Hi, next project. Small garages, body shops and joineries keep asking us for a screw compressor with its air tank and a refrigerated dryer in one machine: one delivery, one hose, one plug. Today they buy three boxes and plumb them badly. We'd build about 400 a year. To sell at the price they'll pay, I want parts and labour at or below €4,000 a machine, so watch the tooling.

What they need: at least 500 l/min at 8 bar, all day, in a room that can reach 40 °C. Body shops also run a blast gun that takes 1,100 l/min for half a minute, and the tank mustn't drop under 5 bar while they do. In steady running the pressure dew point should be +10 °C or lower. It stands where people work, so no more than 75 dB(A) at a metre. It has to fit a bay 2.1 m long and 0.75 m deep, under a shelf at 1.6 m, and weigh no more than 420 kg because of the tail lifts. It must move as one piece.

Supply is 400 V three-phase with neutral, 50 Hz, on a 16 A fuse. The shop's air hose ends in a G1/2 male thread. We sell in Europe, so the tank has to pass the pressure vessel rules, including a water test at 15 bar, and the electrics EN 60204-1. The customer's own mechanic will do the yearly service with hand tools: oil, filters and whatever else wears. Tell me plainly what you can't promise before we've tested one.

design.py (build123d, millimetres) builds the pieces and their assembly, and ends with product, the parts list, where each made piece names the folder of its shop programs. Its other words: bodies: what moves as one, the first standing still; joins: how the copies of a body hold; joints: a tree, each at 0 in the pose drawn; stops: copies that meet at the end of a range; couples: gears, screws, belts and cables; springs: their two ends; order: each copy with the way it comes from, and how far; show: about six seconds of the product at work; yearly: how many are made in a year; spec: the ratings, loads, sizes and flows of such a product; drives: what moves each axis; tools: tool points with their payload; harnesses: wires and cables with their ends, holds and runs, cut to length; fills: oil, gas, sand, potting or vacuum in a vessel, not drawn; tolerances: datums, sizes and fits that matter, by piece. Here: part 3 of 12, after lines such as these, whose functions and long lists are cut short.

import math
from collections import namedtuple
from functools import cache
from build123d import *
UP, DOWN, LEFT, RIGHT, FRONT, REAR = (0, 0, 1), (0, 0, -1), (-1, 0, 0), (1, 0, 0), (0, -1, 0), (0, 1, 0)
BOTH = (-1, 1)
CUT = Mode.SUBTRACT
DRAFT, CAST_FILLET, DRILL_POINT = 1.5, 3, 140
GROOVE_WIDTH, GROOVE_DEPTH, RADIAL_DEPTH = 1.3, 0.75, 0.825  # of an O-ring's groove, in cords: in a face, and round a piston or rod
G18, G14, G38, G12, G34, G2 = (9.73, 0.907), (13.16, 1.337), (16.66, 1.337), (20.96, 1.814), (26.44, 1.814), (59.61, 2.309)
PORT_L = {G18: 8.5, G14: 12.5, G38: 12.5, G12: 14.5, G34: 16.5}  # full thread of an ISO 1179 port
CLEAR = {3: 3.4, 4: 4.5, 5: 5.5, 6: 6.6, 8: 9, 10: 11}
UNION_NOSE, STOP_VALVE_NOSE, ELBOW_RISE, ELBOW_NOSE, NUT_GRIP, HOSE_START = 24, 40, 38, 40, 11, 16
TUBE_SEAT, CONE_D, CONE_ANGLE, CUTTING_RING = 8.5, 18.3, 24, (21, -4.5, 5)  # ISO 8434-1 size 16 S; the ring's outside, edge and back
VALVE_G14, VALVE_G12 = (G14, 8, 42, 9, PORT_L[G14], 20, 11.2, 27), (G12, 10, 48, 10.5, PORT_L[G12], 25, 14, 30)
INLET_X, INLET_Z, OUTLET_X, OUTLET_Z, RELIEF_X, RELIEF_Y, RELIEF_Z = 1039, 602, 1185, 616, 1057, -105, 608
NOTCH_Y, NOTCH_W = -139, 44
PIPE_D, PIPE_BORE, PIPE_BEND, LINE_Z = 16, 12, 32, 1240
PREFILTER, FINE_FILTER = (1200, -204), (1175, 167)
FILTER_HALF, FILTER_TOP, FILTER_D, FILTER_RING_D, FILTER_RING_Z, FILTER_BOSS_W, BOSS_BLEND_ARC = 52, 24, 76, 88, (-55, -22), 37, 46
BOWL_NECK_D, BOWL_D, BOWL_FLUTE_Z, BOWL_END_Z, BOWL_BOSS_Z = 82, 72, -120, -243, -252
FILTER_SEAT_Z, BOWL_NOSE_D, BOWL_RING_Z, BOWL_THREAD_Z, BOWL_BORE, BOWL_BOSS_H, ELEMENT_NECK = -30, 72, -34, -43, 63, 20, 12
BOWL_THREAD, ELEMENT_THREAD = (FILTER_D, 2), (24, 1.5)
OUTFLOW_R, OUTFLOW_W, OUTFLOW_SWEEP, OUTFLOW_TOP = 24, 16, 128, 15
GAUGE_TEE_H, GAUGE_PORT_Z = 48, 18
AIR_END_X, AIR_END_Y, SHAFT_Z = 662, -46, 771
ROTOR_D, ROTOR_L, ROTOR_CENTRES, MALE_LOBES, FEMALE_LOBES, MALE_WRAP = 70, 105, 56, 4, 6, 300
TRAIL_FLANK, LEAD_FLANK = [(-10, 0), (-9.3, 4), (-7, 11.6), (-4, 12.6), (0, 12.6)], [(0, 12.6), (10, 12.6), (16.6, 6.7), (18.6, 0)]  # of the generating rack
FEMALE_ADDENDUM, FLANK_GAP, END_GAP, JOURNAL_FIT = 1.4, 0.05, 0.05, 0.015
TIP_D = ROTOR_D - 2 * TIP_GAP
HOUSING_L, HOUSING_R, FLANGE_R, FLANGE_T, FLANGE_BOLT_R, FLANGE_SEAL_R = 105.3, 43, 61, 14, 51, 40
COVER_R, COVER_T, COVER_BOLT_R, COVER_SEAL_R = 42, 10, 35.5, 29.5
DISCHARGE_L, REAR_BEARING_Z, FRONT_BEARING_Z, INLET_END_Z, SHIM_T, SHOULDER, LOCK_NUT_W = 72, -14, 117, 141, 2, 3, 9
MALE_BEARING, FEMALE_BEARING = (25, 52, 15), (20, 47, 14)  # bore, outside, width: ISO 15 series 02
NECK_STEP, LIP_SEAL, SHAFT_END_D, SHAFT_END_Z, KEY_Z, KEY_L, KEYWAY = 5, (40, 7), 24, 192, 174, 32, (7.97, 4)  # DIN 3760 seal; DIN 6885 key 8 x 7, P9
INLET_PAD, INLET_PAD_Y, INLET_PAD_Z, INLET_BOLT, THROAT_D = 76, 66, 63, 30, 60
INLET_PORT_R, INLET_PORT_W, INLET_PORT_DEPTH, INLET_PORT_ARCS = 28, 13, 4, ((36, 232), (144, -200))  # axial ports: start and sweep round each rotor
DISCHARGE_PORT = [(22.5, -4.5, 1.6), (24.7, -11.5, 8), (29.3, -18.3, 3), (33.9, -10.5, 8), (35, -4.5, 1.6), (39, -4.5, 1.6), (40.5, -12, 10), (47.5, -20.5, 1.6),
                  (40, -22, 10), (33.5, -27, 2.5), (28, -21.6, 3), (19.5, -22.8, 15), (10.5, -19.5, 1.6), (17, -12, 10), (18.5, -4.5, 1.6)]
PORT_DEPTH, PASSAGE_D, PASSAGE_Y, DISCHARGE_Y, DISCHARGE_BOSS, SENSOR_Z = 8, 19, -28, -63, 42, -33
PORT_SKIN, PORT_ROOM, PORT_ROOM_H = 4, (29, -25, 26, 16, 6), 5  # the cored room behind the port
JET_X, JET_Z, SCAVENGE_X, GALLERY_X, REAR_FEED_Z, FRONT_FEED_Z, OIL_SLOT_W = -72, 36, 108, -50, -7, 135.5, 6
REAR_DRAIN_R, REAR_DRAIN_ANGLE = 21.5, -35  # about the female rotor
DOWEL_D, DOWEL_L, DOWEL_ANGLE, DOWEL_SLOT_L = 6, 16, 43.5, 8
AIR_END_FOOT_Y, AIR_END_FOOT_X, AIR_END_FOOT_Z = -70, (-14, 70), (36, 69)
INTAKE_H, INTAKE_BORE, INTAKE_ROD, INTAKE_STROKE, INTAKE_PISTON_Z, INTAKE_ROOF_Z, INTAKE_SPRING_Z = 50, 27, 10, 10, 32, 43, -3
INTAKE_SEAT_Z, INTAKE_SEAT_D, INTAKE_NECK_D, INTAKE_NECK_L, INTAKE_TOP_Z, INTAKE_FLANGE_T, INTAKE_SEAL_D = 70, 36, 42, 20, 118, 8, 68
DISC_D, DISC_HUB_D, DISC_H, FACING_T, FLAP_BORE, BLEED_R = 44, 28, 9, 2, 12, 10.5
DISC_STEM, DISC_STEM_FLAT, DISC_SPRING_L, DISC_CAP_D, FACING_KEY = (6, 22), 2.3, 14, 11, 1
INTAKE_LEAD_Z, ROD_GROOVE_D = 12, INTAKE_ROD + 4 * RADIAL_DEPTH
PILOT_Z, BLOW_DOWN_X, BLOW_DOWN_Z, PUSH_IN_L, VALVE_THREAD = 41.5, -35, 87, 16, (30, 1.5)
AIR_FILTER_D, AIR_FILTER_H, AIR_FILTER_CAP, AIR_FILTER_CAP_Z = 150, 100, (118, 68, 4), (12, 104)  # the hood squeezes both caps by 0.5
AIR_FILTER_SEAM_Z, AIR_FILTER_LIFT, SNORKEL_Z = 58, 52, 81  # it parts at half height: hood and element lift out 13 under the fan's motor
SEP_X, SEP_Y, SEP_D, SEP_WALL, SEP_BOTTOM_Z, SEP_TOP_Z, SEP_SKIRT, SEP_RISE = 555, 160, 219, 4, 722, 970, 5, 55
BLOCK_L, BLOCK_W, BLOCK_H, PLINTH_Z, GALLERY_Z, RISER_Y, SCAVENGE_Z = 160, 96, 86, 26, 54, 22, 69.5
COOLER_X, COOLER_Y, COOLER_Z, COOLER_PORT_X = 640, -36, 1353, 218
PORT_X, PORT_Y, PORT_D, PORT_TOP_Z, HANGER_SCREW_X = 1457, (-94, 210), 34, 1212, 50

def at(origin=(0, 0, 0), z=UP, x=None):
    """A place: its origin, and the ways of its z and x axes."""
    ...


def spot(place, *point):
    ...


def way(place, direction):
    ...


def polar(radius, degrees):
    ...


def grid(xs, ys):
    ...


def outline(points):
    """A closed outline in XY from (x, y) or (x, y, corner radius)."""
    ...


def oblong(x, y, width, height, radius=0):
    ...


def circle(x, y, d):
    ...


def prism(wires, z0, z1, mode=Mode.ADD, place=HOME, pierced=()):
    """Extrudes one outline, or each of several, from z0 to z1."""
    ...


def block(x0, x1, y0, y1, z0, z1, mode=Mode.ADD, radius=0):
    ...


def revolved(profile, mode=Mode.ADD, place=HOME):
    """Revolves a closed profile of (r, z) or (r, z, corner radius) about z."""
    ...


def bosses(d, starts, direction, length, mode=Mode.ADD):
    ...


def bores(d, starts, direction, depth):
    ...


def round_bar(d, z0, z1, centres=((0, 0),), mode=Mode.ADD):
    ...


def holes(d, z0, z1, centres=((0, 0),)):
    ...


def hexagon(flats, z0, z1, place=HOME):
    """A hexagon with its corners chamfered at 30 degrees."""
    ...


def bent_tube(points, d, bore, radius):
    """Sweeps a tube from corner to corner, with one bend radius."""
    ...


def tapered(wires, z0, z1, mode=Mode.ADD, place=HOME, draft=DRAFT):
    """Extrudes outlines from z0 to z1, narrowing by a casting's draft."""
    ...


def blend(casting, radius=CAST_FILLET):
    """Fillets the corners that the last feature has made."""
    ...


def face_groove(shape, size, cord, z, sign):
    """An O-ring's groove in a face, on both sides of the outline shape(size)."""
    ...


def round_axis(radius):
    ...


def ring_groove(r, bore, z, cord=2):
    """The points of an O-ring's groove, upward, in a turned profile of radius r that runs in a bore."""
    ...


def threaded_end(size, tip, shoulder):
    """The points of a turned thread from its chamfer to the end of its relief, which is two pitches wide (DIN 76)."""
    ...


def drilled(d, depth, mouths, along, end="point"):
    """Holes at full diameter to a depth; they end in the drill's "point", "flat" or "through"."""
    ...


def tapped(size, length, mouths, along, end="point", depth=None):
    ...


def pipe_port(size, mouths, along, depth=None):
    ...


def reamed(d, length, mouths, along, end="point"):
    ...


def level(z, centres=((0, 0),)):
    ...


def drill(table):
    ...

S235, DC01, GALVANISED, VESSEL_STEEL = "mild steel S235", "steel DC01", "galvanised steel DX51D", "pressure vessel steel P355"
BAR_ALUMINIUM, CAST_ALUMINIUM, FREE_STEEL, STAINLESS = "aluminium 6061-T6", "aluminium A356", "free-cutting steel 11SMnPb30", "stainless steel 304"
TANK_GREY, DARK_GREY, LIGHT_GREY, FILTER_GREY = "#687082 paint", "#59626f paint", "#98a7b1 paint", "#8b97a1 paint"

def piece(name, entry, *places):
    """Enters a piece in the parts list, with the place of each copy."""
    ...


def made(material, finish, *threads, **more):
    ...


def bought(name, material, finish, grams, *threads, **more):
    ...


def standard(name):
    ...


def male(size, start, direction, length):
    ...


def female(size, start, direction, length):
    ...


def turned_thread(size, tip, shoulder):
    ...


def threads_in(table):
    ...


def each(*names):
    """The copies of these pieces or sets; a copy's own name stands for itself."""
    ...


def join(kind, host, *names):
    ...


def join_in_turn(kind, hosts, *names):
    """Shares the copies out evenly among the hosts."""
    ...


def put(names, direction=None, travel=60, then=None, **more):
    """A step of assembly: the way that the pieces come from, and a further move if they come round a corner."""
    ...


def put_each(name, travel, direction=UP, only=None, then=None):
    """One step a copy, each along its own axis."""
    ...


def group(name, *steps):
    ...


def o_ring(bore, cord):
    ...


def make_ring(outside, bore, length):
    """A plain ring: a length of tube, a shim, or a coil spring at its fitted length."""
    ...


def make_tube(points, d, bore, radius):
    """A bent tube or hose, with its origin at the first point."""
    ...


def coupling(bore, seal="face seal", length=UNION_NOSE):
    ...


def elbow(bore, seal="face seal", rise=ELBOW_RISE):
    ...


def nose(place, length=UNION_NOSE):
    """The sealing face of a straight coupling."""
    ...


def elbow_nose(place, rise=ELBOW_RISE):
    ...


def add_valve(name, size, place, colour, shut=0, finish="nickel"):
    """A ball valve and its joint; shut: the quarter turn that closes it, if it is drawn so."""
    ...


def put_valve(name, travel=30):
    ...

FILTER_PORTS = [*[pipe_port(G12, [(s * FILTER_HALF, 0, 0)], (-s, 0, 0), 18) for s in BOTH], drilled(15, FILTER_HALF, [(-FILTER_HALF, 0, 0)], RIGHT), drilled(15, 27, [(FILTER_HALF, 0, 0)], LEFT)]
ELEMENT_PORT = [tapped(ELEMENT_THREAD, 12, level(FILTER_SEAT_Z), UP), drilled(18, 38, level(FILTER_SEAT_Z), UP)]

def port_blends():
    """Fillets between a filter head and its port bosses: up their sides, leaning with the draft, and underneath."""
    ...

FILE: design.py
def filter_head_casting():
    """It parts at the top of the ring."""
    (low, high), r = FILTER_RING_Z, FILTER_RING_D / 2
    with BuildPart() as casting:
        revolved([(0, FILTER_TOP), (FILTER_D / 2, FILTER_TOP, 4), (FILTER_D / 2 + 1.5, high + 3.5, 3), (r - 0.1, high + 2, 2), (r, high), (r - 1, low), (0, low)])
        tapered(oblong(0, 0, 2 * FILTER_HALF + 6, FILTER_BOSS_W, 3), high, FILTER_TOP - 2, draft=2)
        fillet(casting.edges().filter_by(Axis.X).filter_by_position(Axis.Z, FILTER_TOP - 2.1, FILTER_TOP - 1.9), 1)
        port_blends()
        gallery = Wire([Edge.make_three_point_arc(*[polar(OUTFLOW_R, a) for a in (-OUTFLOW_SWEEP, 0, OUTFLOW_SWEEP)])]).offset_2d(OUTFLOW_W / 2)
        tapered(gallery, low, OUTFLOW_TOP, CUT, draft=2)  # leads the filtered air to the outlet
        fillet(casting.edges().filter_by_position(Axis.Z, OUTFLOW_TOP - 0.1, OUTFLOW_TOP + 0.1), CAST_FILLET)
    return casting.part


def make_filter_head():
    """Air enters at -x, goes down through the element, and leaves at +x."""
    (low, high), r, nose = FILTER_RING_Z, FILTER_D / 2, BOWL_NOSE_D / 2
    relief = BOWL_THREAD_Z + 2 * BOWL_THREAD[1]
    with BuildPart() as head:
        add(filter_head_casting())
        for s in BOTH:
            block(s * FILTER_HALF, s * FILTER_D, -r, r, high, FILTER_TOP, CUT)
        revolved([(0, low), (r, low), (r, BOWL_THREAD_Z), (r + 0.25, BOWL_THREAD_Z), (r + 0.25, relief), (nose + 0.6, relief), (nose, relief + 2), (nose, FILTER_SEAT_Z), (0, FILTER_SEAT_Z)], CUT)
        drill(ELEMENT_PORT + FILTER_PORTS)
    return head.part


BOWL_DRAIN = [tapped(G14, BOWL_BOSS_H, level(BOWL_BOSS_Z), UP, "through")]


def filter_bowl_casting(rim):
    """It parts at the shoulder; rim: the profile from there up to the mouth."""
    shoulder, r, floor = FILTER_RING_Z[0], BOWL_D / 2, BOWL_END_Z + 7
    with BuildPart() as casting:
        revolved([(0, BOWL_BOSS_Z), (12, BOWL_BOSS_Z), (13, BOWL_END_Z, 3), (r - 1.5, BOWL_END_Z, 10), (r + 0.7, BOWL_FLUTE_Z - 4, 20), (BOWL_NECK_D / 2 - 1, BOWL_FLUTE_Z + 14, 20), (BOWL_NECK_D / 2, shoulder),
                  *rim, (BOWL_BORE / 2, FILTER_SEAT_Z - 0.5), (BOWL_BORE / 2 - 3.8, floor, 6), (12, floor, 3), (11, BOWL_BOSS_Z + BOWL_BOSS_H), (0, BOWL_BOSS_Z + BOWL_BOSS_H)])
        for k in range(6):  # flutes for the hand
            tapered(oblong(5, 0, 10, 10, 2.5), -2, shoulder - BOWL_FLUTE_Z - 3, CUT, Rot(0, 0, 60 * k + 50) * Pos(r + 1.6, 0, BOWL_FLUTE_Z) * Rot(0, -0.4, 0))
    return casting.part


def make_filter_bowl():
    nose, top = BOWL_NOSE_D / 2 - 0.05, FILTER_SEAT_Z - 0.5
    screwed = threaded_end(BOWL_THREAD, BOWL_THREAD_Z + 3, FILTER_RING_Z[0])
    with BuildPart() as bowl:
        add(filter_bowl_casting([*screwed[::-1], (nose, BOWL_THREAD_Z + 3), *ring_groove(nose, BOWL_NOSE_D, BOWL_RING_Z), (nose, top - 0.5), (nose - 0.5, top)]))
        drill(BOWL_DRAIN)
    return bowl.part


def make_filter_element():
    with BuildPart() as element:
        revolved([(8, ELEMENT_NECK + 10), (12, ELEMENT_NECK + 10), (12, ELEMENT_NECK), (16, ELEMENT_NECK), (16, 0), (22, 0), (22, -125), (0, -125), (0, -120), (15, -120), (15, -5), (8, -5)])
        bores(14, [(0, -25, z) for z in (-30, -60, -90)], REAR, 50)
    return element.part


def make_float_drain():
    with BuildPart() as drain:
        revolved([(2, -9), (G14[0] / 2, -9), (G14[0] / 2, 0), (16, 0), (16, 44, 5), (0, 44), (0, 8), (2, 8)])
        bores(3, [(-20, 0, 5)], RIGHT, 40)
    return drain.part


def make_gauge_tee():
    """It is open both ways, so that the transmitter on the aftercooler reads the receiver; the minimum pressure valve's poppet stops the backflow."""
    with BuildPart() as tee:
        round_bar(G12[0], -12, 0)
        round_bar(25, 0, GAUGE_TEE_H)
        hexagon(27, 0, 8)
        hexagon(27, GAUGE_TEE_H - 14, GAUGE_TEE_H)
        bosses(17, [(0, 0, GAUGE_PORT_Z)], REAR, 22)
        holes(13, -12, GAUGE_TEE_H)
        holes(G12[0], GAUGE_TEE_H - PORT_L[G12], GAUGE_TEE_H)
        bores(5, [(0, 0, GAUGE_PORT_Z)], REAR, 22)
        bores(G14[0], [(0, 22, GAUGE_PORT_Z)], FRONT, 10)
    return tee.part


def make_gauge_elbow():
    with BuildPart() as body:
        block(-9, 9, 0, 24, -9, 14)
        chamfer(body.edges(), 1.5)
        bosses(G14[0], [(0, 0, 0)], FRONT, 9)
        bores(5, [(0, -9, 0)], REAR, 24)
        holes(6, -3.5, 14, [(0, 15)])
        holes(G14[0], 4, 14, [(0, 15)])
    return body.part


def make_receiver_gauge():
    """The thread points down; the dial faces +y."""
    with BuildPart() as gauge:
        revolved([(0, -10), (25, -10, 2), (25, 11), (26, 11), (26, 17), (23.5, 17), (23.5, 13), (0, 13)], place=at((0, 0, 35), REAR))
        block(-7, 7, -7, 7, 0, 14)
        round_bar(G14[0], -9, 0)
        holes(3, -9, 5)
    return gauge.part


def make_dial(d):
    with BuildPart() as dial:
        round_bar(d, 0, 0.6)
        holes(1.5, 0, 0.6)
        prism([Rot(0, 0, 9 * k - 45) * oblong(0.42 * d - 0.02 * d * (k % 5 == 0), 0, 0.05 * d + 0.04 * d * (k % 5 == 0), 0.5) for k in range(31)], 0.3, 0.6, CUT)
    return dial.part


def make_pointer(d):
    with BuildPart() as pointer:
        prism(outline([(-0.18 * d, -1.3), (0.38 * d, -0.3), (0.38 * d, 0.3), (-0.18 * d, 1.3)]), 1.2, 1.7)
        round_bar(5, 0.6, 2)
        round_bar(1.5, 0, 0.6)
    return pointer.part


def make_safety_valve():
    with BuildPart() as valve:
        round_bar(G12[0], -12, 0)
        hexagon(27, 0, 9)
        revolved([(0, 9), (11, 9), (11, 36), (8, 40), (8, 44), (2.5, 44), (2.5, 53), (0, 53)])
        holes(10, -12, 8)
        bores(6, [(-12, 0, 17)], RIGHT, 24)  # blow-off holes
        with Locations(Pos(0, 0, 49) * Rot(-55, 0, 0) * Pos(0, 0, -10) * Rot(90, 0, 0)):
            Torus(10, 0.9)  # test ring
    return valve.part


def filter_line(centre, port_y):
    """A filter's place, with +x toward its dryer port."""
    return at((*centre, LINE_Z), UP, Vector(PORT_X - centre[0], port_y - centre[1], 0).normalized())


FRONT_LINE, REAR_LINE = filter_line(PREFILTER, PORT_Y[0]), filter_line(FINE_FILTER, PORT_Y[1])
FILTERS = [FRONT_LINE, REAR_LINE * Rot(0, 0, 180)]
RISER_ELBOW = FRONT_LINE * at((-FILTER_HALF, 0, 0), LEFT, DOWN)
RISER = elbow_nose(RISER_ELBOW).position
PIPE_ELBOWS = [at((OUTLET_X, 0, OUTLET_Z + VALVE_G12[2] - VALVE_G12[3]), UP, Vector(RISER.X - OUTLET_X, RISER.Y, 0).normalized()), RISER_ELBOW]
PORT_ELBOWS, PORT_RISE = [at((PORT_X, y, PORT_TOP_Z), UP, way(line, LEFT)) for y, line in zip(PORT_Y, (FRONT_LINE, REAR_LINE))], LINE_Z - PORT_TOP_Z
PIPE_COUPLINGS = [at((COOLER_X + COOLER_PORT_X, NOTCH_Y, COOLER_Z), RIGHT), Pos(INLET_X, 0, INLET_Z + GAUGE_TEE_H), *[line * at((FILTER_HALF, 0, 0), RIGHT) for line in (FRONT_LINE, REAR_LINE)]]
# Both ends of the delivery pipe, the riser and the two filter pipes
PIPE_ENDS = [nose(PIPE_COUPLINGS[0]), nose(PIPE_COUPLINGS[1]), elbow_nose(PIPE_ELBOWS[0]), elbow_nose(PIPE_ELBOWS[1]),
             nose(PIPE_COUPLINGS[2]), elbow_nose(PORT_ELBOWS[0], PORT_RISE), nose(PIPE_COUPLINGS[3]), elbow_nose(PORT_ELBOWS[1], PORT_RISE)]
PIPE_CORNERS = {"Delivery pipe": [(INLET_X, NOTCH_Y, COOLER_Z), (INLET_X, 0, COOLER_Z)], "Riser pipe": [(RISER.X, RISER.Y, PIPE_ENDS[2].position.Z)], "Dryer inlet pipe": [], "Dryer outlet pipe": []}
PIPES = {name: [spot(PIPE_ENDS[2 * k], 0, 0, -TUBE_SEAT), *corners, spot(PIPE_ENDS[2 * k + 1], 0, 0, -TUBE_SEAT)] for k, (name, corners) in enumerate(PIPE_CORNERS.items())}
GAUGE_ELBOW = Pos(INLET_X, 22, INLET_Z + GAUGE_PORT_Z)
RECEIVER_GAUGE = GAUGE_ELBOW * Pos(0, 15, 14)


def make_pipe(name):
    return make_tube(PIPES[name], PIPE_D, PIPE_BORE, PIPE_BEND)


for pipe_name, pipe_points in PIPES.items():
    piece(pipe_name, made(S235, "zinc steel"), Pos(pipe_points[0]))
TUBE_CONE = "24 deg cone for tube 16 S, ISO 8434-1"
piece("Pipe coupling", coupling(12, TUBE_CONE), *PIPE_COUPLINGS)
piece("Pipe elbow", elbow(12, TUBE_CONE), *PIPE_ELBOWS)
piece("Port elbow", elbow(12, TUBE_CONE, PORT_RISE), *PORT_ELBOWS)
piece("Union nut", bought("long union nut M24 x 1.5 for a cutting ring, tube 16 S", "steel", "zinc steel", 100, female((24, 1.5), 1.5, DOWN, NUT_GRIP + 1.5)), *PIPE_ENDS)
piece("Cutting ring", bought("cutting ring for tube 16 S, ISO 8434-1", "steel", "zinc steel", 5), *PIPE_ENDS)

piece("Filter head", made(CAST_ALUMINIUM, FILTER_GREY, female(BOWL_THREAD, FILTER_RING_Z[0], UP, BOWL_THREAD_Z - FILTER_RING_Z[0]), *threads_in(ELEMENT_PORT + FILTER_PORTS)), *FILTERS)
piece("Filter bowl", made(CAST_ALUMINIUM, FILTER_GREY, turned_thread(BOWL_THREAD, BOWL_THREAD_Z + 3, FILTER_RING_Z[0]), *threads_in(BOWL_DRAIN)), *FILTERS)
piece("Bowl O-ring", o_ring(68, 2), *[p * Pos(0, 0, BOWL_RING_Z) for p in FILTERS])
piece("Prefilter element", bought("coalescing filter element 0.5 um, 44 x 125, M24 x 1.5", "glass fibre", "white", 70, male(ELEMENT_THREAD, ELEMENT_NECK, UP, 10)), FILTERS[0] * Pos(0, 0, FILTER_SEAT_Z - ELEMENT_NECK))
piece("Fine filter element", bought("coalescing filter element 0.01 um, 44 x 125, M24 x 1.5", "glass fibre", "red", 70, male(ELEMENT_THREAD, ELEMENT_NECK, UP, 10)), FILTERS[1] * Pos(0, 0, FILTER_SEAT_Z - ELEMENT_NECK))
piece("Float drain", bought("internal float drain G1/4, 16 bar", "acetal (POM)", "black plastic", 25, male(G14, 0, DOWN, 9)), FILTERS[0] * Pos(0, 0, BOWL_BOSS_Z + BOWL_BOSS_H))
piece("Gauge tee", bought("tee G1/2, male to female, with gauge port G1/4, 16 bar", "brass", "brass", 160, male(G12, 0, DOWN, 12), female(G12, GAUGE_TEE_H, DOWN, PORT_L[G12]), female(G14, (0, 22, GAUGE_PORT_Z), FRONT, 10)), Pos(INLET_X, 0, INLET_Z))
piece("Gauge elbow", bought("elbow G1/4, male to female", "brass", "brass", 60, male(G14, 0, FRONT, 9), female(G14, (0, 15, 14), DOWN, 10)), GAUGE_ELBOW)
TANK_GAUGE = "receiver dial gauge, case 50 x 27, 16 bar, stem G1/4 downward"
piece("Receiver gauge", bought(TANK_GAUGE, "steel", "black paint", 85, male(G14, 0, DOWN, 9)), RECEIVER_GAUGE)
piece("Receiver gauge dial", bought(TANK_GAUGE, "aluminium", "white paint", 3), RECEIVER_GAUGE * at((0, 13, 35), REAR, LEFT))
piece("Receiver gauge pointer", bought(TANK_GAUGE, "aluminium", "black paint", 0.3), RECEIVER_GAUGE * at((0, 13, 35), REAR, LEFT) * Rot(0, 0, 225))
piece("Receiver gauge glass", bought(TANK_GAUGE, "pc", "clear", 2), RECEIVER_GAUGE * at((0, 16, 35), REAR))
piece("Safety valve", bought("safety valve G1/2, 10 bar, with test ring", "brass", "brass", 140, male(G12, 0, DOWN, 12)), Pos(RELIEF_X, RELIEF_Y, RELIEF_Z), at((SEP_X + BLOCK_L / 2, SEP_Y + RISER_Y, SEP_TOP_Z + GALLERY_Z), RIGHT))
add_valve("Receiver valve", VALVE_G12, Pos(OUTLET_X, 0, OUTLET_Z), "blue paint", finish="brass")
add_valve("Outlet valve", VALVE_G12, REAR_LINE * at((-FILTER_HALF - 14, 0, 0), LEFT, REAR), "blue paint")
add_valve("Prefilter drain", VALVE_G14, at((*PREFILTER, LINE_Z + BOWL_BOSS_Z), DOWN, FRONT), "#1f3c9c plastic", 90, "brass")
add_valve("Fine filter drain", VALVE_G14, at((*FINE_FILTER, LINE_Z + BOWL_BOSS_Z), DOWN, REAR), "#1f3c9c plastic", 90, "brass")
piece("Outlet extension", bought("hexagon extension G1/2 x 14, male to female", "steel", "zinc steel", 45, male(G12, 0, DOWN, 10.5), female(G12, 14, DOWN, 11)), REAR_LINE * at((-FILTER_HALF, 0, 0), LEFT))


def make_outlet_extension():
    with BuildPart() as body:
        round_bar(G12[0], -10.5, 0)
        hexagon(27, 0, 14)
        holes(13, -10.5, 14)
        holes(G12[0], 3, 14)
    return body.part


join("glue", "Receiver gauge", "Receiver gauge dial")
join("crimp", "Receiver gauge", "Receiver gauge glass")
join("crimp", "Receiver gauge dial", "Receiver gauge pointer")
join_in_turn("crimp", each(*PIPES), "Cutting ring")  # set on the bench, in a hardened cone


def dress_pipe(k, name):
    """Each end takes its nut, then its ring."""
    ends = 2 * k + 1, 2 * k + 2
    return group(name.lower(), put(name), *put_each("Union nut", 40, DOWN, ends), *put_each("Cutting ring", 30, DOWN, ends))


# The bent pipes go into their level ends first; their upright ends enter as cabinet and dryer are let down, and the nuts are tightened last.
PIPE_STEPS = [
    put("Safety valve-1", UP), put("Gauge tee", UP), put("Gauge elbow", REAR, 30), put(["Receiver gauge", "Receiver gauge dial", "Receiver gauge pointer", "Receiver gauge glass"], UP), put_valve("Receiver valve"),
    put(["Pipe coupling-2", "Pipe elbow-1"], UP, 40), *[dress_pipe(k, name) for k, name in enumerate(PIPES)],
    group("prefilter bowl", put("Filter bowl-1"), put("Float drain", UP, 230), put("Bowl O-ring-1", UP, 20), put_valve("Prefilter drain")),
    group("prefilter", put("Filter head-1"), put("Prefilter element", DOWN), put("@prefilter bowl", DOWN, 160), *put_each("Pipe coupling", 30, only=(3,)), *put_each("Pipe elbow", 30, only=(2,))),
    group("fine filter bowl", put("Filter bowl-2"), put("Bowl O-ring-2", UP, 20), put_valve("Fine filter drain")),
    group("fine filter", put("Filter head-2"), put("Fine filter element", DOWN), put("@fine filter bowl", DOWN, 160), *put_each("Pipe coupling", 30, only=(4,)), *put_each("Outlet extension", 30), put_valve("Outlet valve")),
]
FILTER_STEPS = [put("Port elbow", UP, 40), *[put(f"@{name}", way(line, LEFT), 30) for line, names in (
    (FRONT_LINE, ("dryer inlet pipe", "prefilter")), (REAR_LINE, ("dryer outlet pipe", "fine filter"))) for name in names]]


# ---------------------------------------------------------------- Air end

AIR_END = at((AIR_END_X, AIR_END_Y, SHAFT_Z), FRONT, RIGHT)
MESH_X = ROTOR_CENTRES / 2
ROTOR_AXES = [(0, MALE_BEARING), (ROTOR_CENTRES, FEMALE_BEARING)]
DOWELS = {face: [(MESH_X + s * (MESH_X + x), s * y) for s in BOTH for x, y in [polar(FLANGE_BOLT_R, side * DOWEL_ANGLE)]] for face, side in zip((0, HOUSING_L), BOTH)}
FLANGE_BOLTS = [(MESH_X + s * (MESH_X + x), s * y) for s in BOTH for x, y in (polar(FLANGE_BOLT_R, a) for a in (-65, -22, 22, 65))]
COVER_BOLTS = [(MESH_X + s * (MESH_X + x), s * y) for s in BOTH for x, y in (polar(COVER_BOLT_R, -40), polar(COVER_BOLT_R, 40), (-MESH_X, COVER_BOLT_R))]
INLET_FACE = at((MESH_X, INLET_PAD_Y, INLET_PAD_Z), REAR)
INTAKE = AIR_END * INLET_FACE
INTAKE_BOLTS = grid((-INLET_BOLT, INLET_BOLT), (-INLET_BOLT, INLET_BOLT))
GALLERY, SEAL_END_Z, RIB_X = [(GALLERY_X, 0)], INLET_END_Z + COVER_T, -FLANGE_R + 3.5


def round_both(radius):
    """An outline round both rotor axes."""
    return oblong(MESH_X, 0, ROTOR_CENTRES + 2 * radius, 2 * radius, radius)


def loop(section, centres):
    """Carries an (r, z) section round two axes: a belt, or an O-ring in an oval groove."""
    top = Rot(0, 0, 90) * (Plane.XZ * section)
    half = [Solid.revolve(top, 180, Axis.Z), Solid.extrude(top, (centres, 0, 0))]
    add(half + [Pos(centres, 0) * Rot(0, 0, 180) * s for s in half])


def make_oval_ring(radius, cord):
    with BuildPart() as ring:
        loop(Face(circle(radius, 0, cord)), ROTOR_CENTRES)
    return ring.part


def rotor_section(lobes):
    """Both rotors are generated by one rack: a steep trailing flank, which keeps the blow hole small, a long leading one and a land. The tips are ground round."""
    radius, side = ROTOR_CENTRES * lobes / (MALE_LOBES + FEMALE_LOBES), 1 if lobes == MALE_LOBES else -1
    start, end, dip = LEAD_FLANK[-1][0], TRAIL_FLANK[0][0] + 2 * math.pi * radius / lobes, 4 * FEMALE_ADDENDUM / 3
    rack = [Edge.make_bezier(*poles) for poles in (TRAIL_FLANK, LEAD_FLANK, [(start, 0), (start + 0.3 * dip, -dip), (end - 0.175 * dip, -dip), (end, 0)])]

    def generated(curve, t, lobe):
        p, along = curve @ t, curve % t
        shift = p.X + p.Y * along.Y / along.X  # where the rack stands when this point cuts
        p += Vector(along.Y, -along.X) * side * FLANK_GAP
        p = Vector(radius + side * p.Y, p.X - shift).rotate(Axis.Z, math.degrees(shift / radius) + 360 * lobe / lobes)
        return Vector(side * p.X, p.Y)

    flanks = [[generated(curve, k / 20, lobe) for k in range(20)] for lobe in range(lobes) for curve in rack]
    profile = Face(Wire([Edge.make_spline([*flank, following[0]]) for flank, following in zip(flanks, flanks[1:] + flanks[:1])]))
    return (profile & Face(circle(0, 0, TIP_D))).face()


def rotor_stack(bearing):
    """Rear faces of the roller bearing, the shims, the pair of thrust bearings and the shaft."""
    roller = REAR_BEARING_Z - bearing[2]
    thrust = roller - SHIM_T - 2 * bearing[2]
    return roller, roller - SHIM_T, thrust, thrust - LOCK_NUT_W


def rotor(lobes, wrap, bearing, pitch, front_end):
    """The groove in the rear neck leads the oil round it, and on to the bearings through the neck's gap."""
    r, neck, (*_, thrust, end) = (bearing[0] + JOURNAL_FIT) / 2, (bearing[0] + NECK_STEP) / 2, rotor_stack(bearing)
    oil_groove = [(neck, REAR_FEED_Z - 2), (neck - 1.5, REAR_FEED_Z - 2), (neck - 1.5, REAR_FEED_Z + 2), (neck, REAR_FEED_Z + 2)]
    add(Pos(0, 0, END_GAP) * Solid.extrude_linear_with_rotation(rotor_section(lobes), (0, 0, 0), (0, 0, ROTOR_L), wrap))
    revolved([(0, end), *threaded_end((bearing[0], pitch), end, thrust + pitch), (r, thrust + pitch), *wheel_relief(r, REAR_BEARING_Z, -1), (neck, REAR_BEARING_Z), *oil_groove,
              (neck, FRONT_BEARING_Z), *wheel_relief(r, FRONT_BEARING_Z, 1)[::-1], *front_end])


def wheel_relief(r, shoulder, side):
    """The points of the undercut in which a ground journal ends."""
    return [(r, shoulder + 2 * side), (r - 0.3, shoulder + 2 * side), (r - 0.3, shoulder)]


KEY_SEAT = at((0, SHAFT_END_D / 2 - KEYWAY[1], KEY_Z), REAR)


def keyway():
    return oblong(0, 0, KEYWAY[0], KEY_L + 0.2, KEYWAY[0] / 2)


def make_male_rotor():
    r, tip = (MALE_BEARING[0] + JOURNAL_FIT) / 2, (SHAFT_END_D + JOURNAL_FIT) / 2
    with BuildPart() as male_rotor:
        rotor(MALE_LOBES, MALE_WRAP, MALE_BEARING, 1.5, [(r, SEAL_END_Z + 2), (tip + 0.15, SEAL_END_Z + 4), *wheel_relief(tip, SEAL_END_Z + 4, 1)[::-1],
                                                        (tip, SHAFT_END_Z - 1), (tip - 1, SHAFT_END_Z), (0, SHAFT_END_Z)])
        prism(keyway(), 0, tip, CUT, KEY_SEAT)
    return male_rotor.part


def make_female_rotor():
    r, end = (FEMALE_BEARING[0] + JOURNAL_FIT) / 2, FRONT_BEARING_Z + FEMALE_BEARING[2] + 2
    with BuildPart() as female_rotor:
        rotor(FEMALE_LOBES, -MALE_WRAP * MALE_LOBES / FEMALE_LOBES, FEMALE_BEARING, 1, [(r, end - 1), (r - 1, end), (0, end)])
    return female_rotor.part


# Oil enters at the male side, and goes through the jet to the rotors and along the gallery to a smaller jet at each end; the scavenge line enters at the female side.
HOUSING_HOLES = [
    *[hole for z, along in ((0, UP), (HOUSING_L, DOWN)) for hole in (
        tapped(8, FLANGE_T, level(z, FLANGE_BOLTS), along, "through"), reamed(DOWEL_D, DOWEL_L / 2, level(z, DOWELS[z]), along),
        drilled(5, HOUSING_L / 2 + 1, level(z, GALLERY), along), drilled(10.2, 2 * GROOVE_DEPTH, level(z, GALLERY), along, "flat"), tapped(6, 10, level(z, GALLERY), along))],
    tapped(6, 14, [spot(INLET_FACE, x, y, 0) for x, y in INTAKE_BOLTS], FRONT),
    tapped(10, 18, [(x, AIR_END_FOOT_Y, z) for x, z in grid(AIR_END_FOOT_X, AIR_END_FOOT_Z)], REAR),
    pipe_port(G38, [(JET_X, 0, JET_Z)], RIGHT), drilled(8, GALLERY_X + 3 - JET_X, [(JET_X, 0, JET_Z)], RIGHT), drilled(3.3, 0.5 - ROTOR_D / 2 - JET_X, [(JET_X, 0, JET_Z)], RIGHT),
    pipe_port(G18, [(SCAVENGE_X, 0, JET_Z)], LEFT), drilled(3.3, 18, [(SCAVENGE_X, 0, JET_Z)], LEFT)]


@cache
def rotor_housing_casting():
    """It parts in the plane of both axes."""
    flange = [(0, 0), (FLANGE_R, 0), (FLANGE_R, FLANGE_T - 1), (HOUSING_R, FLANGE_T, 3.5)]
    with BuildPart() as casting:
        loop(Face(outline(flange + [(r, HOUSING_L - z, *corner) for r, z, *corner in flange[::-1]])), ROTOR_CENTRES)
        prism(oblong(RIB_X / 2, 0, -RIB_X, 15, 7.5), FLANGE_T / 2, HOUSING_L - FLANGE_T / 2)  # holds the oil gallery
        blend(casting)
        tapered(oblong(0, 0, INLET_PAD + 2, INLET_PAD + 2, 9), -36, 0, place=INLET_FACE)
        blend(casting)
        tapered([oblong(x, sum(AIR_END_FOOT_Z) / 2, 26, 56, 10) for x in AIR_END_FOOT_X], 25, -AIR_END_FOOT_Y, place=Plane.XZ.location)
        blend(casting)
        bosses(18, [(SCAVENGE_X, 0, JET_Z)], LEFT, 15)
        blend(casting)
        bosses(26, [(JET_X, 0, JET_Z)], RIGHT, 36)
        blend(casting)
    return casting.part


def inlet_way(end, mode):
    block(MESH_X - 22, MESH_X + 22, 12, 34, INLET_PAD_Z, end, mode, 4)


def rotor_chamber(bore, mode):
    """Both bores, the inlet throat and its way to the axial ports: one core."""
    for x, _ in ROTOR_AXES:
        round_bar(bore, 0, HOUSING_L, [(x, 0)], mode)
    prism(circle(0, 0, THROAT_D), 12 - INLET_PAD_Y, 0, mode, INLET_FACE)
    inlet_way(HOUSING_L, mode)


def make_rotor_housing():
    with BuildPart() as housing:
        add(rotor_housing_casting())
        rotor_chamber(ROTOR_D, CUT)
        drill(HOUSING_HOLES)
        for z, sign in ((0, 1), (HOUSING_L, -1)):
            face_groove(round_both, FLANGE_SEAL_R, 2.5, z, sign)
    return housing.part


def bearing_block(casting, face, end, stock):
    """A flange on the rotor housing, and the body round both bearings; it parts at the joint face. stock: what both ends have before they are cut."""
    sign = math.copysign(1, end - face)
    tapered(round_both(FLANGE_R), face - sign * stock, face + sign * (FLANGE_T + 1.5))
    tapered(round_both(COVER_R + abs(end - face) * math.tan(math.radians(DRAFT))), face - sign * stock, end + sign * stock)
    blend(casting)


def bearing_seats(face, end, shoulder, neck_gap):
    """Both bores are open to the far end; a relief keeps the shoulder off the cage."""
    sign = math.copysign(1, end - face)
    for x, (bore, outside, _) in ROTOR_AXES:
        r, neck, relief = outside / 2, (bore + NECK_STEP) / 2 + neck_gap, shoulder - 2 * sign
        revolved([(0, face), (neck, face), (neck, relief), (r - SHOULDER, relief), (r - SHOULDER, shoulder), (r, shoulder), (r, end - sign), (r + 1, end), (0, end)], CUT, Pos(x, 0))


def dowel_slot(face):
    """One pin sets a bearing block in a reamed hole; the other keeps it from turning, in a slot that points at the first."""
    first, second = map(Vector, DOWELS[face])
    return at(second, UP, second - first) * oblong(0, 0, DOWEL_SLOT_L, DOWEL_D, DOWEL_D / 2)


def bearing_block_holes(face, end):
    sign = math.copysign(1, end - face)
    return [drilled(CLEAR[8], FLANGE_T + 1.5, level(face, FLANGE_BOLTS), (0, 0, sign), "through"), drilled(14, 6, level(face + sign * (FLANGE_T + 6), FLANGE_BOLTS), (0, 0, -sign), "flat"),
            reamed(DOWEL_D, DOWEL_L / 2 + 1, level(face, DOWELS[face][:1]), (0, 0, sign)), tapped(6, 12, level(end, COVER_BOLTS), (0, 0, -sign))]


# The rear jet's 0.7 l/min cross both necks and pass the bearings. They drain from behind the female roller bearing, at the height of the lowest rollers,
# into a flute that is already shut off from the inlet.
REAR_NECK_GAP, FRONT_NECK_GAP = 0.08, 1
REAR_FEED, FRONT_FEED, SENSOR_SEAT = (-FLANGE_R, 0, REAR_FEED_Z), (RIB_X, 0, FRONT_FEED_Z), Vector(MESH_X + DISCHARGE_BOSS / 2, DISCHARGE_Y, SENSOR_Z)
CROSS_GALLERY = drilled(3, FLANGE_R + ROTOR_CENTRES, [REAR_FEED], RIGHT, "through")
DISCHARGE_HOLES = [*bearing_block_holes(0, -DISCHARGE_L), drilled(4, 2 - REAR_FEED_Z, level(0, GALLERY), DOWN), tapped(5, 7, [REAR_FEED], RIGHT, depth=8.5),
                   drilled(6, -REAR_BEARING_Z, [Vector(ROTOR_CENTRES, 0) + polar(REAR_DRAIN_R, REAR_DRAIN_ANGLE)], DOWN), pipe_port(G34, [(MESH_X, DISCHARGE_Y, -DISCHARGE_L)], UP, 21),
                   drilled(18, 3, [SENSOR_SEAT + (3, 0, 0)], LEFT, "flat"), tapped(G18, 9, [SENSOR_SEAT], LEFT, depth=16)]
# Oil is sprayed in between the bearings and the lip seal, and drains along the necks to the inlet ports.
INLET_COVER_HOLES = [*bearing_block_holes(HOUSING_L, INLET_END_Z), drilled(3, FRONT_FEED_Z + 1.5 - HOUSING_L, [(GALLERY_X + 1, 0, HOUSING_L)], UP),
                     tapped(5, 7.5, [FRONT_FEED], RIGHT, depth=9), drilled(3, 32, [FRONT_FEED], RIGHT, "through")]


def discharge_housing_casting(stock=0):
    boss = DISCHARGE_BOSS + 5
    with BuildPart() as casting:
        bearing_block(casting, 0, -DISCHARGE_L, stock)
        tapered(oblong(MESH_X, DISCHARGE_Y + 10, boss, boss + 20, 12), stock, -DISCHARGE_L - stock)
        blend(casting)
    return casting.part


def discharge_passage(beyond):
    """The cored way from behind the port to the hose."""
    start = (MESH_X, PASSAGE_Y, -PORT_SKIN - 0.5 - PASSAGE_D / 2)
    with BuildPart() as core:
        prism(oblong(*PORT_ROOM), -PORT_SKIN - PORT_ROOM_H, -PORT_SKIN)
        fillet(core.edges().filter_by(Axis.Z, reverse=True), 2.2)
        bent_tube([start, (MESH_X, DISCHARGE_Y, SENSOR_Z + 2), (MESH_X, DISCHARGE_Y, -DISCHARGE_L - beyond)], PASSAGE_D, 0, 12)
        with Locations(start):
            Sphere(PASSAGE_D / 2 + 0.2)
    return core.part


def make_discharge_housing():
    with BuildPart() as housing:
        add(discharge_housing_casting())
        add(discharge_passage(5), mode=CUT)
        bearing_seats(0, -DISCHARGE_L, REAR_BEARING_Z, REAR_NECK_GAP)
        prism(outline(DISCHARGE_PORT), -PORT_DEPTH, 0, CUT)
        prism(dowel_slot(0), -DOWEL_L / 2 - 1, 0, CUT)
        drill([*DISCHARGE_HOLES, CROSS_GALLERY])
    return housing.part


def inlet_cover_casting(stock=0):
    with BuildPart() as casting:
        bearing_block(casting, HOUSING_L, INLET_END_Z, stock)
        tapered(oblong(RIB_X / 2, 0, 1.4 - RIB_X, 16, 6), HOUSING_L - stock, INLET_END_Z + stock)  # holds the oil gallery
        blend(casting, 2)
    return casting.part


def inlet_ports():
    """Round each rotor the port that fills its flutes, and the channel that drains its neck."""
    ports = []
    for (x, _), (start, sweep) in zip(ROTOR_AXES, INLET_PORT_ARCS):
        ports.append(Wire([Edge.make_three_point_arc(*[Vector(x, 0) + polar(INLET_PORT_R, start + k * sweep / 2) for k in range(3)])]).offset_2d(INLET_PORT_W / 2))
        ports.append(oblong(x, -17, OIL_SLOT_W + 1, 22, (OIL_SLOT_W + 1) / 2))
    return ports


def make_inlet_cover():
    with BuildPart() as cover:
        add(inlet_cover_casting())
        bearing_seats(HOUSING_L, INLET_END_Z, FRONT_BEARING_Z, FRONT_NECK_GAP)
        for port in inlet_ports():
            prism(port, HOUSING_L, HOUSING_L + INLET_PORT_DEPTH, CUT)
        block(0, ROTOR_CENTRES, -OIL_SLOT_W / 2, OIL_SLOT_W / 2, FRONT_FEED_Z - 3, INLET_END_Z, CUT)
        prism(dowel_slot(HOUSING_L), HOUSING_L, HOUSING_L + DOWEL_L / 2 + 1, CUT)
        drill(INLET_COVER_HOLES)
    return cover.part


COVER_HOLES, OIL_ROOM = [drilled(CLEAR[6], COVER_T, level(0, COVER_BOLTS), UP, "through")], (20, 3)
# The seal cover's spigots keep the outer rings in; the male one centres the seal. Axis, outside, bore, end:
SPIGOTS = [(x, outside - play, outside - 2 * SHOULDER, FRONT_BEARING_Z + width + 0.2 - INLET_END_Z) for (x, (_, outside, width)), play in zip(ROTOR_AXES, (0.05, 0.4))]
SEAL_SHOULDER_D, SPIGOT_SLOT_Z = 29, -2


def cover_plate():
    prism(round_both(COVER_R), 0, COVER_T)
    drill(COVER_HOLES)
    face_groove(round_both, COVER_SEAL_R, 2, 0, 1)


def make_end_cover():
    with BuildPart() as cover:
        cover_plate()
        prism(round_both(OIL_ROOM[0]), 0, OIL_ROOM[1], CUT)
    return cover.part


def make_seal_cover():
    """The seal goes in from the oil side, and the pressure seats it on the outer shoulder."""
    r, depth = LIP_SEAL[0] / 2, LIP_SEAL[1]
    with BuildPart() as cover:
        cover_plate()
        for x, outside, bore, end in SPIGOTS:
            prism(circle(x, 0, outside), end, 0, pierced=[circle(x, 0, bore)])
        block(-COVER_R, ROTOR_CENTRES, -OIL_SLOT_W / 2, OIL_SLOT_W / 2, -COVER_T, SPIGOT_SLOT_Z, CUT)
        revolved([(0, 0), (r + 0.7, 0), (r, 0.7), (r, depth), (SEAL_SHOULDER_D / 2, depth), (SEAL_SHOULDER_D / 2, COVER_T), (0, COVER_T)], CUT)
    return cover.part


def make_shaft_seal():
    """Its back is z = 0. One lip faces the oil; the other faces out, against the suction of idling."""
    r, width, shaft = LIP_SEAL[0] / 2 + 0.04, LIP_SEAL[1], MALE_BEARING[0] / 2
    with BuildPart() as seal:
        revolved([(r - 0.5, 0), (r, 0.7), (r, width), (18, width), (18, 3), (14.6, 3), (13.5, 6), (shaft, 6), (13.6, 2.2), (shaft, 0.4), (14, 0)])
    return seal.part


def make_outer_ring(bearing, element):
    bore, outside, width = bearing
    with BuildPart() as ring:
        round_bar(outside, 0, width)
        chamfer(ring.edges().filter_by(GeomType.CIRCLE), 0.8)
        holes((bore + outside) / 2 + element + 0.1, 0, width)
    return ring.part


def make_inner_ring(bearing, element, balls=False):
    """The inner ring with its cage and rollers, or with its balls."""
    bore, outside, width = bearing
    mean = (bore + outside) / 4
    centres = [polar(mean, 30 * k) for k in range(12)]
    with BuildPart() as ring:
        round_bar(2 * mean - 0.8 * element, 0, width)
        if balls:
            with Locations(*[(x, y, width / 2) for x, y in centres]):
                Sphere(element / 2)
        else:
            round_bar(2 * mean + 1.5, 1, width - 1)
            round_bar(element, 2.5, width - 2.5, centres)
        holes(bore, 0, width)
    return ring.part


def make_lock_nut(bore, outside, width):
    with BuildPart() as nut:
        revolved([(bore / 2, 0), (outside / 2 - 3, 0), (outside / 2, 1.5), (outside / 2, width), (bore / 2, width)])
        prism([Rot(0, 0, 90 * k) * oblong(outside / 2, 0, 4, 5) for k in range(4)], 0, width, CUT)
    return nut.part


def make_rotor_key():
    with BuildPart() as key:
        prism(oblong(0, 0, 8, KEY_L, 4), 0, 7)
    return key.part


def make_sensor(port, flats, length, probe=0):
    with BuildPart() as sensor:
        round_bar(port[0], -8, 0)
        hexagon(flats, 0, 8)
        revolved([(0, 8), (flats / 2 - 1, 8), (flats / 2 - 1, length - 12, 2), (3.5, length - 12), (3.5, length), (0, length)])
        if probe:
            round_bar(5, -probe, 0)
    return sensor.part


# Pilot air on top of the piston draws the rod down, and the suction opens the disc; the room of the spring breathes to the cabinet.
INTAKE_BASE_HOLES = [drilled(CLEAR[6], INTAKE_H, level(0, INTAKE_BOLTS), UP, "through"), tapped(VALVE_THREAD, 9, level(0), UP, "flat", INTAKE_LEAD_Z),
                     reamed(INTAKE_ROD, INTAKE_H - INTAKE_ROOF_Z, level(INTAKE_ROOF_Z), UP, "through")]
INTAKE_BASE_PORTS = [tapped(G18, 8.5, [(-INLET_PAD / 2, 0, PILOT_Z)], RIGHT), drilled(2.5, 25, [(-INLET_PAD / 2, 0, z) for z in (PILOT_Z, 17)], RIGHT)]
ROD_RING_Z, DISC_Z = (INTAKE_ROOF_Z + INTAKE_H) / 2, INTAKE_SEAT_Z - DISC_H
BELL_HOLES = [drilled(CLEAR[6], INTAKE_FLANGE_T + 1.5, level(INTAKE_H, INTAKE_BOLTS), UP, "through"), drilled(11, 5, level(INTAKE_H + INTAKE_FLANGE_T + 5, INTAKE_BOLTS), DOWN, "flat"),
              tapped(G18, 8.5, [(BLOW_DOWN_X, 0, BLOW_DOWN_Z)], RIGHT), drilled(1.8, 18.5, [(BLOW_DOWN_X, 0, BLOW_DOWN_Z)], RIGHT)]
DISC_GUIDE = [drilled(DISC_STEM[0], DISC_STEM[1] + DISC_SPRING_L, level(0), UP, "flat")]
IDLE_BLEED = [drilled(3, DISC_H - 3, [(0, BLEED_R, 3)], UP, "through")]  # against the blow-down jet of 1.8 it keeps 1.8 bar in the separator


def intake_flange():
    return oblong(0, 0, INLET_PAD, INLET_PAD, 8)


def intake_windows():
    r = THROAT_D / 2 - 5.5
    return [Wire([Edge.make_three_point_arc(*[polar(s * r, a) for a in (38, 90, 142)])]).offset_2d(5.5) for s in BOTH]


def make_intake_base():
    with BuildPart() as base:
        prism(intake_flange(), 0, INTAKE_H)
        prism(intake_windows(), 0, INTAKE_H, CUT)
        revolved([(0, INTAKE_LEAD_Z), (INTAKE_BORE / 2 + 0.7, INTAKE_LEAD_Z), (INTAKE_BORE / 2, INTAKE_LEAD_Z + 1.2), (INTAKE_BORE / 2, INTAKE_ROOF_Z), (0, INTAKE_ROOF_Z)], CUT)
        drill(INTAKE_BASE_HOLES + INTAKE_BASE_PORTS)
        holes(ROD_GROOVE_D, ROD_RING_Z - GROOVE_WIDTH, ROD_RING_Z + GROOVE_WIDTH)
        for z, sign in ((0, 1), (INTAKE_H, -1)):
            face_groove(round_axis, INTAKE_SEAL_D / 2, 2, z, sign)
    return base.part


BELL_ROOF_Z = INTAKE_SEAT_Z + 2


def bell_inside(stock):
    """The cored profile from the flange to the neck's end; stock: what the seat and that end have before they are cut."""
    seat = INTAKE_SEAT_D / 2
    return [(THROAT_D / 2, INTAKE_H), (THROAT_D / 2 - 0.7, BELL_ROOF_Z, CAST_FILLET), (DISC_D / 2 + 2.5, BELL_ROOF_Z), (DISC_D / 2 + 1.5 - stock / 2, INTAKE_SEAT_Z - stock),
            (seat, INTAKE_SEAT_Z - stock), (seat - 1.3, INTAKE_TOP_Z + stock)]


def intake_bell_casting(stock=0):
    """Its outside; it parts under the flange."""
    neck, flange, roof, top = INTAKE_NECK_D / 2, INTAKE_H + INTAKE_FLANGE_T + 1.5, BELL_ROOF_Z, INTAKE_TOP_Z + stock
    with BuildPart() as casting:
        revolved([(0, INTAKE_H), (34.8, INTAKE_H), (34, roof + 5, 7), (neck + 2.6, roof + 5, CAST_FILLET), (neck + 1.5, top), (0, top)])
        tapered(oblong(BLOW_DOWN_X / 2 - 1.3, 0, 2.6 - BLOW_DOWN_X, 22, 4), INTAKE_H, INTAKE_TOP_Z - INTAKE_NECK_L - 1)
        blend(casting, 2.5)
        revolved([(30, flange - 1), (37.7, flange - 1), (37.7, flange), (34.7, flange, 2.5), (34, flange + 6), (30, flange + 6)])  # fillet on the flange
        tapered(intake_flange(), INTAKE_H, flange)
    return casting.part


def make_intake_bell():
    neck, shoulder = INTAKE_NECK_D / 2, INTAKE_TOP_Z - INTAKE_NECK_L
    with BuildPart() as bell:
        add(intake_bell_casting())
        revolved([(0, INTAKE_H), *bell_inside(0), (0, INTAKE_TOP_Z)], CUT)
        revolved([(neck, shoulder), (neck + 5, shoulder), (neck + 5, INTAKE_TOP_Z), (neck - 1, INTAKE_TOP_Z), (neck, INTAKE_TOP_Z - 1)], CUT)
        block(-INLET_PAD, BLOW_DOWN_X, -neck, neck, INTAKE_SEAT_Z, INTAKE_TOP_Z, CUT)  # seat of the solenoid
        drill(BELL_HOLES)
    return bell.part


PLUG_THREAD = VALVE_THREAD, 8, -2  # size, tip, shoulder
SPRING_POCKET = [drilled(24, PLUG_THREAD[1] - INTAKE_SPRING_Z, level(PLUG_THREAD[1]), DOWN, "flat")]


def make_intake_piston():
    """Its foot guides the spring, and stops on the plug. The rod's shoulder pushes the disc shut; the stem above only guides it, and a flat vents the guide."""
    r, rod, z, foot = INTAKE_BORE / 2 - 0.05, INTAKE_ROD / 2 - 0.025, INTAKE_PISTON_Z, INTAKE_SPRING_Z + INTAKE_STROKE
    stem, top = DISC_STEM[0] / 2 - 0.05, DISC_Z + DISC_STEM[1]
    with BuildPart() as piston:
        revolved([(0, foot), (7, foot), (8, foot + 1), (8, z), (r, z), *ring_groove(r, INTAKE_BORE, z + 4), (r, z + 7.5), (r - 0.5, z + 8), (rod, z + 8), (rod, DISC_Z - 1.5), (rod - 0.5, DISC_Z),
                  (stem, DISC_Z), (stem, top - 0.2), (stem - 0.2, top), (0, top)])
        block(-rod, rod, DISC_STEM_FLAT, rod, DISC_Z + 0.5, top, CUT)
    return piston.part


def facing_seat(spigot, face, back):
    """The points of a spigot from its face to the facing's back; the rubber is vulcanised on, and keyed in the groove."""
    lip = (face + back) / 2
    return [(spigot, face), (spigot, lip), (spigot - FACING_KEY, lip), (spigot - FACING_KEY, back)]


def make_facing(d, spigot_d):
    """Its back is z = 0."""
    with BuildPart() as facing:
        revolved([*facing_seat(spigot_d / 2, FACING_T, 0), (d / 2, 0), (d / 2, FACING_T, 0.5)])
    return facing.part


def make_intake_disc():
    """It floats on the piston's stem, and its weak spring seats it as soon as the flow stops, wherever the piston stands. The flap in its groove then shuts the idle bleed."""
    r, cap, flap, back, top = DISC_D / 2, DISC_CAP_D / 2, FLAP_BORE / 2, DISC_H - FACING_T, DISC_GUIDE[0].depth + 3
    with BuildPart() as disc:
        revolved([(0, 0), (flap + 0.5, 0), (flap + 0.5, 2), (flap, 2), (flap, 3), (r, 3), (r, back), *facing_seat(DISC_HUB_D / 2, DISC_H, back)[::-1],
                  (cap + 1, DISC_H), (cap, DISC_H + 1), (cap, top - 1), (cap - 1, top), (0, top)])
        drill(DISC_GUIDE + IDLE_BLEED)
    return disc.part


def make_disc_facing():
    return make_facing(DISC_D, DISC_HUB_D)


def make_bleed_flap():
    return make_ring(DISC_HUB_D, FLAP_BORE, 1)


def make_intake_plug():
    _, tip, shoulder = PLUG_THREAD
    with BuildPart() as plug:
        hexagon(36, shoulder - 8, shoulder)
        revolved([(0, tip), *threaded_end(*PLUG_THREAD), (0, shoulder)])
        drill(SPRING_POCKET)
    return plug.part


LOAD_PORTS = [at((-12, 0, 15), LEFT), Pos(0, 0, 34)]  # from the separator; to the piston
COIL_LEAD = (42, 0, 43)


def make_load_solenoid():
    """Live, it sends the pilot air to the piston; dead, it vents the piston and lets the separator blow down through its stud into the bell."""
    with BuildPart() as valve:
        add(make_solenoid_valve(G18))
        revolved([(0, 0), (G18[0] / 2, 0), (G18[0] / 2, -7), (1.25, -7), (1.25, -12), (0, -12)], CUT, LOAD_PORTS[0])
    return valve.part

def make_solenoid_valve(port):
    """The valve block on its stud, with the coil and its plug beside it."""
    with BuildPart() as valve:
        round_bar(port[0], -8, 0)
        block(-12, 12, -12, 12, 0, 34, radius=2)
        block(12, 46, -11, 11, 4, 32, radius=3)
        block(16, 42, -10, 10, 32, 54, radius=2)
        holes(3, -8, 34)
        holes(G18[0], 26, 34)
    return valve.part


def make_air_filter_bowl():
    r, neck = AIR_FILTER_D / 2, (INTAKE_NECK_D - 0.09) / 2
    with BuildPart() as bowl:
        revolved([(neck, -20), (neck + 3, -20), (neck + 3, 10), (r, 10, 3), (r, AIR_FILTER_SEAM_Z), (r - 2.5, AIR_FILTER_SEAM_Z), (r - 2.5, 12.5), (18, 12.5), (18, 0), (neck, 0)])
    return bowl.part


def make_air_filter_hood():
    r, rim, top = AIR_FILTER_D / 2, AIR_FILTER_SEAM_Z, 10 + AIR_FILTER_H
    with BuildPart() as hood:
        revolved([(0, rim), (r, rim), (r - 1, top, 6), (0, top)])
        bosses(42, [(0, 0, SNORKEL_Z)], LEFT, r + 30)
        revolved([(0, rim), (r - 2.5, rim), (r - 3.5, top - 2.5, 3.5), (0, top - 2.5)], CUT)
        bores(38, [(0, 0, SNORKEL_Z)], LEFT, r + 30)
    return hood.part


def make_air_filter_element():
    with BuildPart() as element:
        prism(outline([polar(58 - 17 * (k % 2), 5 * k) for k in range(72)]), AIR_FILTER_CAP_Z[0] + AIR_FILTER_CAP[2], AIR_FILTER_CAP_Z[1], pierced=[circle(0, 0, 70)])
        bores(20, [(0, -60, z) for z in (40, 80)], REAR, 120)
    return element.part


def make_hose_clip():
    r = INTAKE_NECK_D / 2 + 3
    with BuildPart() as clip:
        round_bar(2 * r + 1.6, -4.5, 4.5)
        block(r - 1, r + 9, -9, 9, -6, 6, radius=2)
        bosses(7, [(r + 5, 0, 0)], FRONT, 16)
        holes(2 * r, -6, 6)
    return clip.part


GREY_IRON, BEARING_STEEL, IRON_PAINT = "cast iron", "bearing steel 100Cr6", "#2c3036 paint"
REAR_FACE = AIR_END * at((ROTOR_CENTRES, 0, -DISCHARGE_L), DOWN, LEFT)
piece("Rotor housing", made(GREY_IRON, IRON_PAINT, *threads_in(HOUSING_HOLES)), AIR_END)
piece("Discharge housing", made(GREY_IRON, IRON_PAINT, *threads_in(DISCHARGE_HOLES)), AIR_END)
piece("Inlet cover", made(GREY_IRON, IRON_PAINT, *threads_in(INLET_COVER_HOLES)), AIR_END)
piece("End cover", made(S235, IRON_PAINT), REAR_FACE)
piece("Seal cover", made(S235, IRON_PAINT), AIR_END * Pos(0, 0, INLET_END_Z))
piece("Housing dowel", standard(f"ISO2338 {DOWEL_D}x{DOWEL_L}"), *[AIR_END * Pos(x, y, face - DOWEL_L / 2) for face, pins in DOWELS.items() for x, y in pins])
piece("Housing O-ring", o_ring(113, 2.5), *[AIR_END * Pos(0, 0, z) for z in (0.95, HOUSING_L - 0.95)])
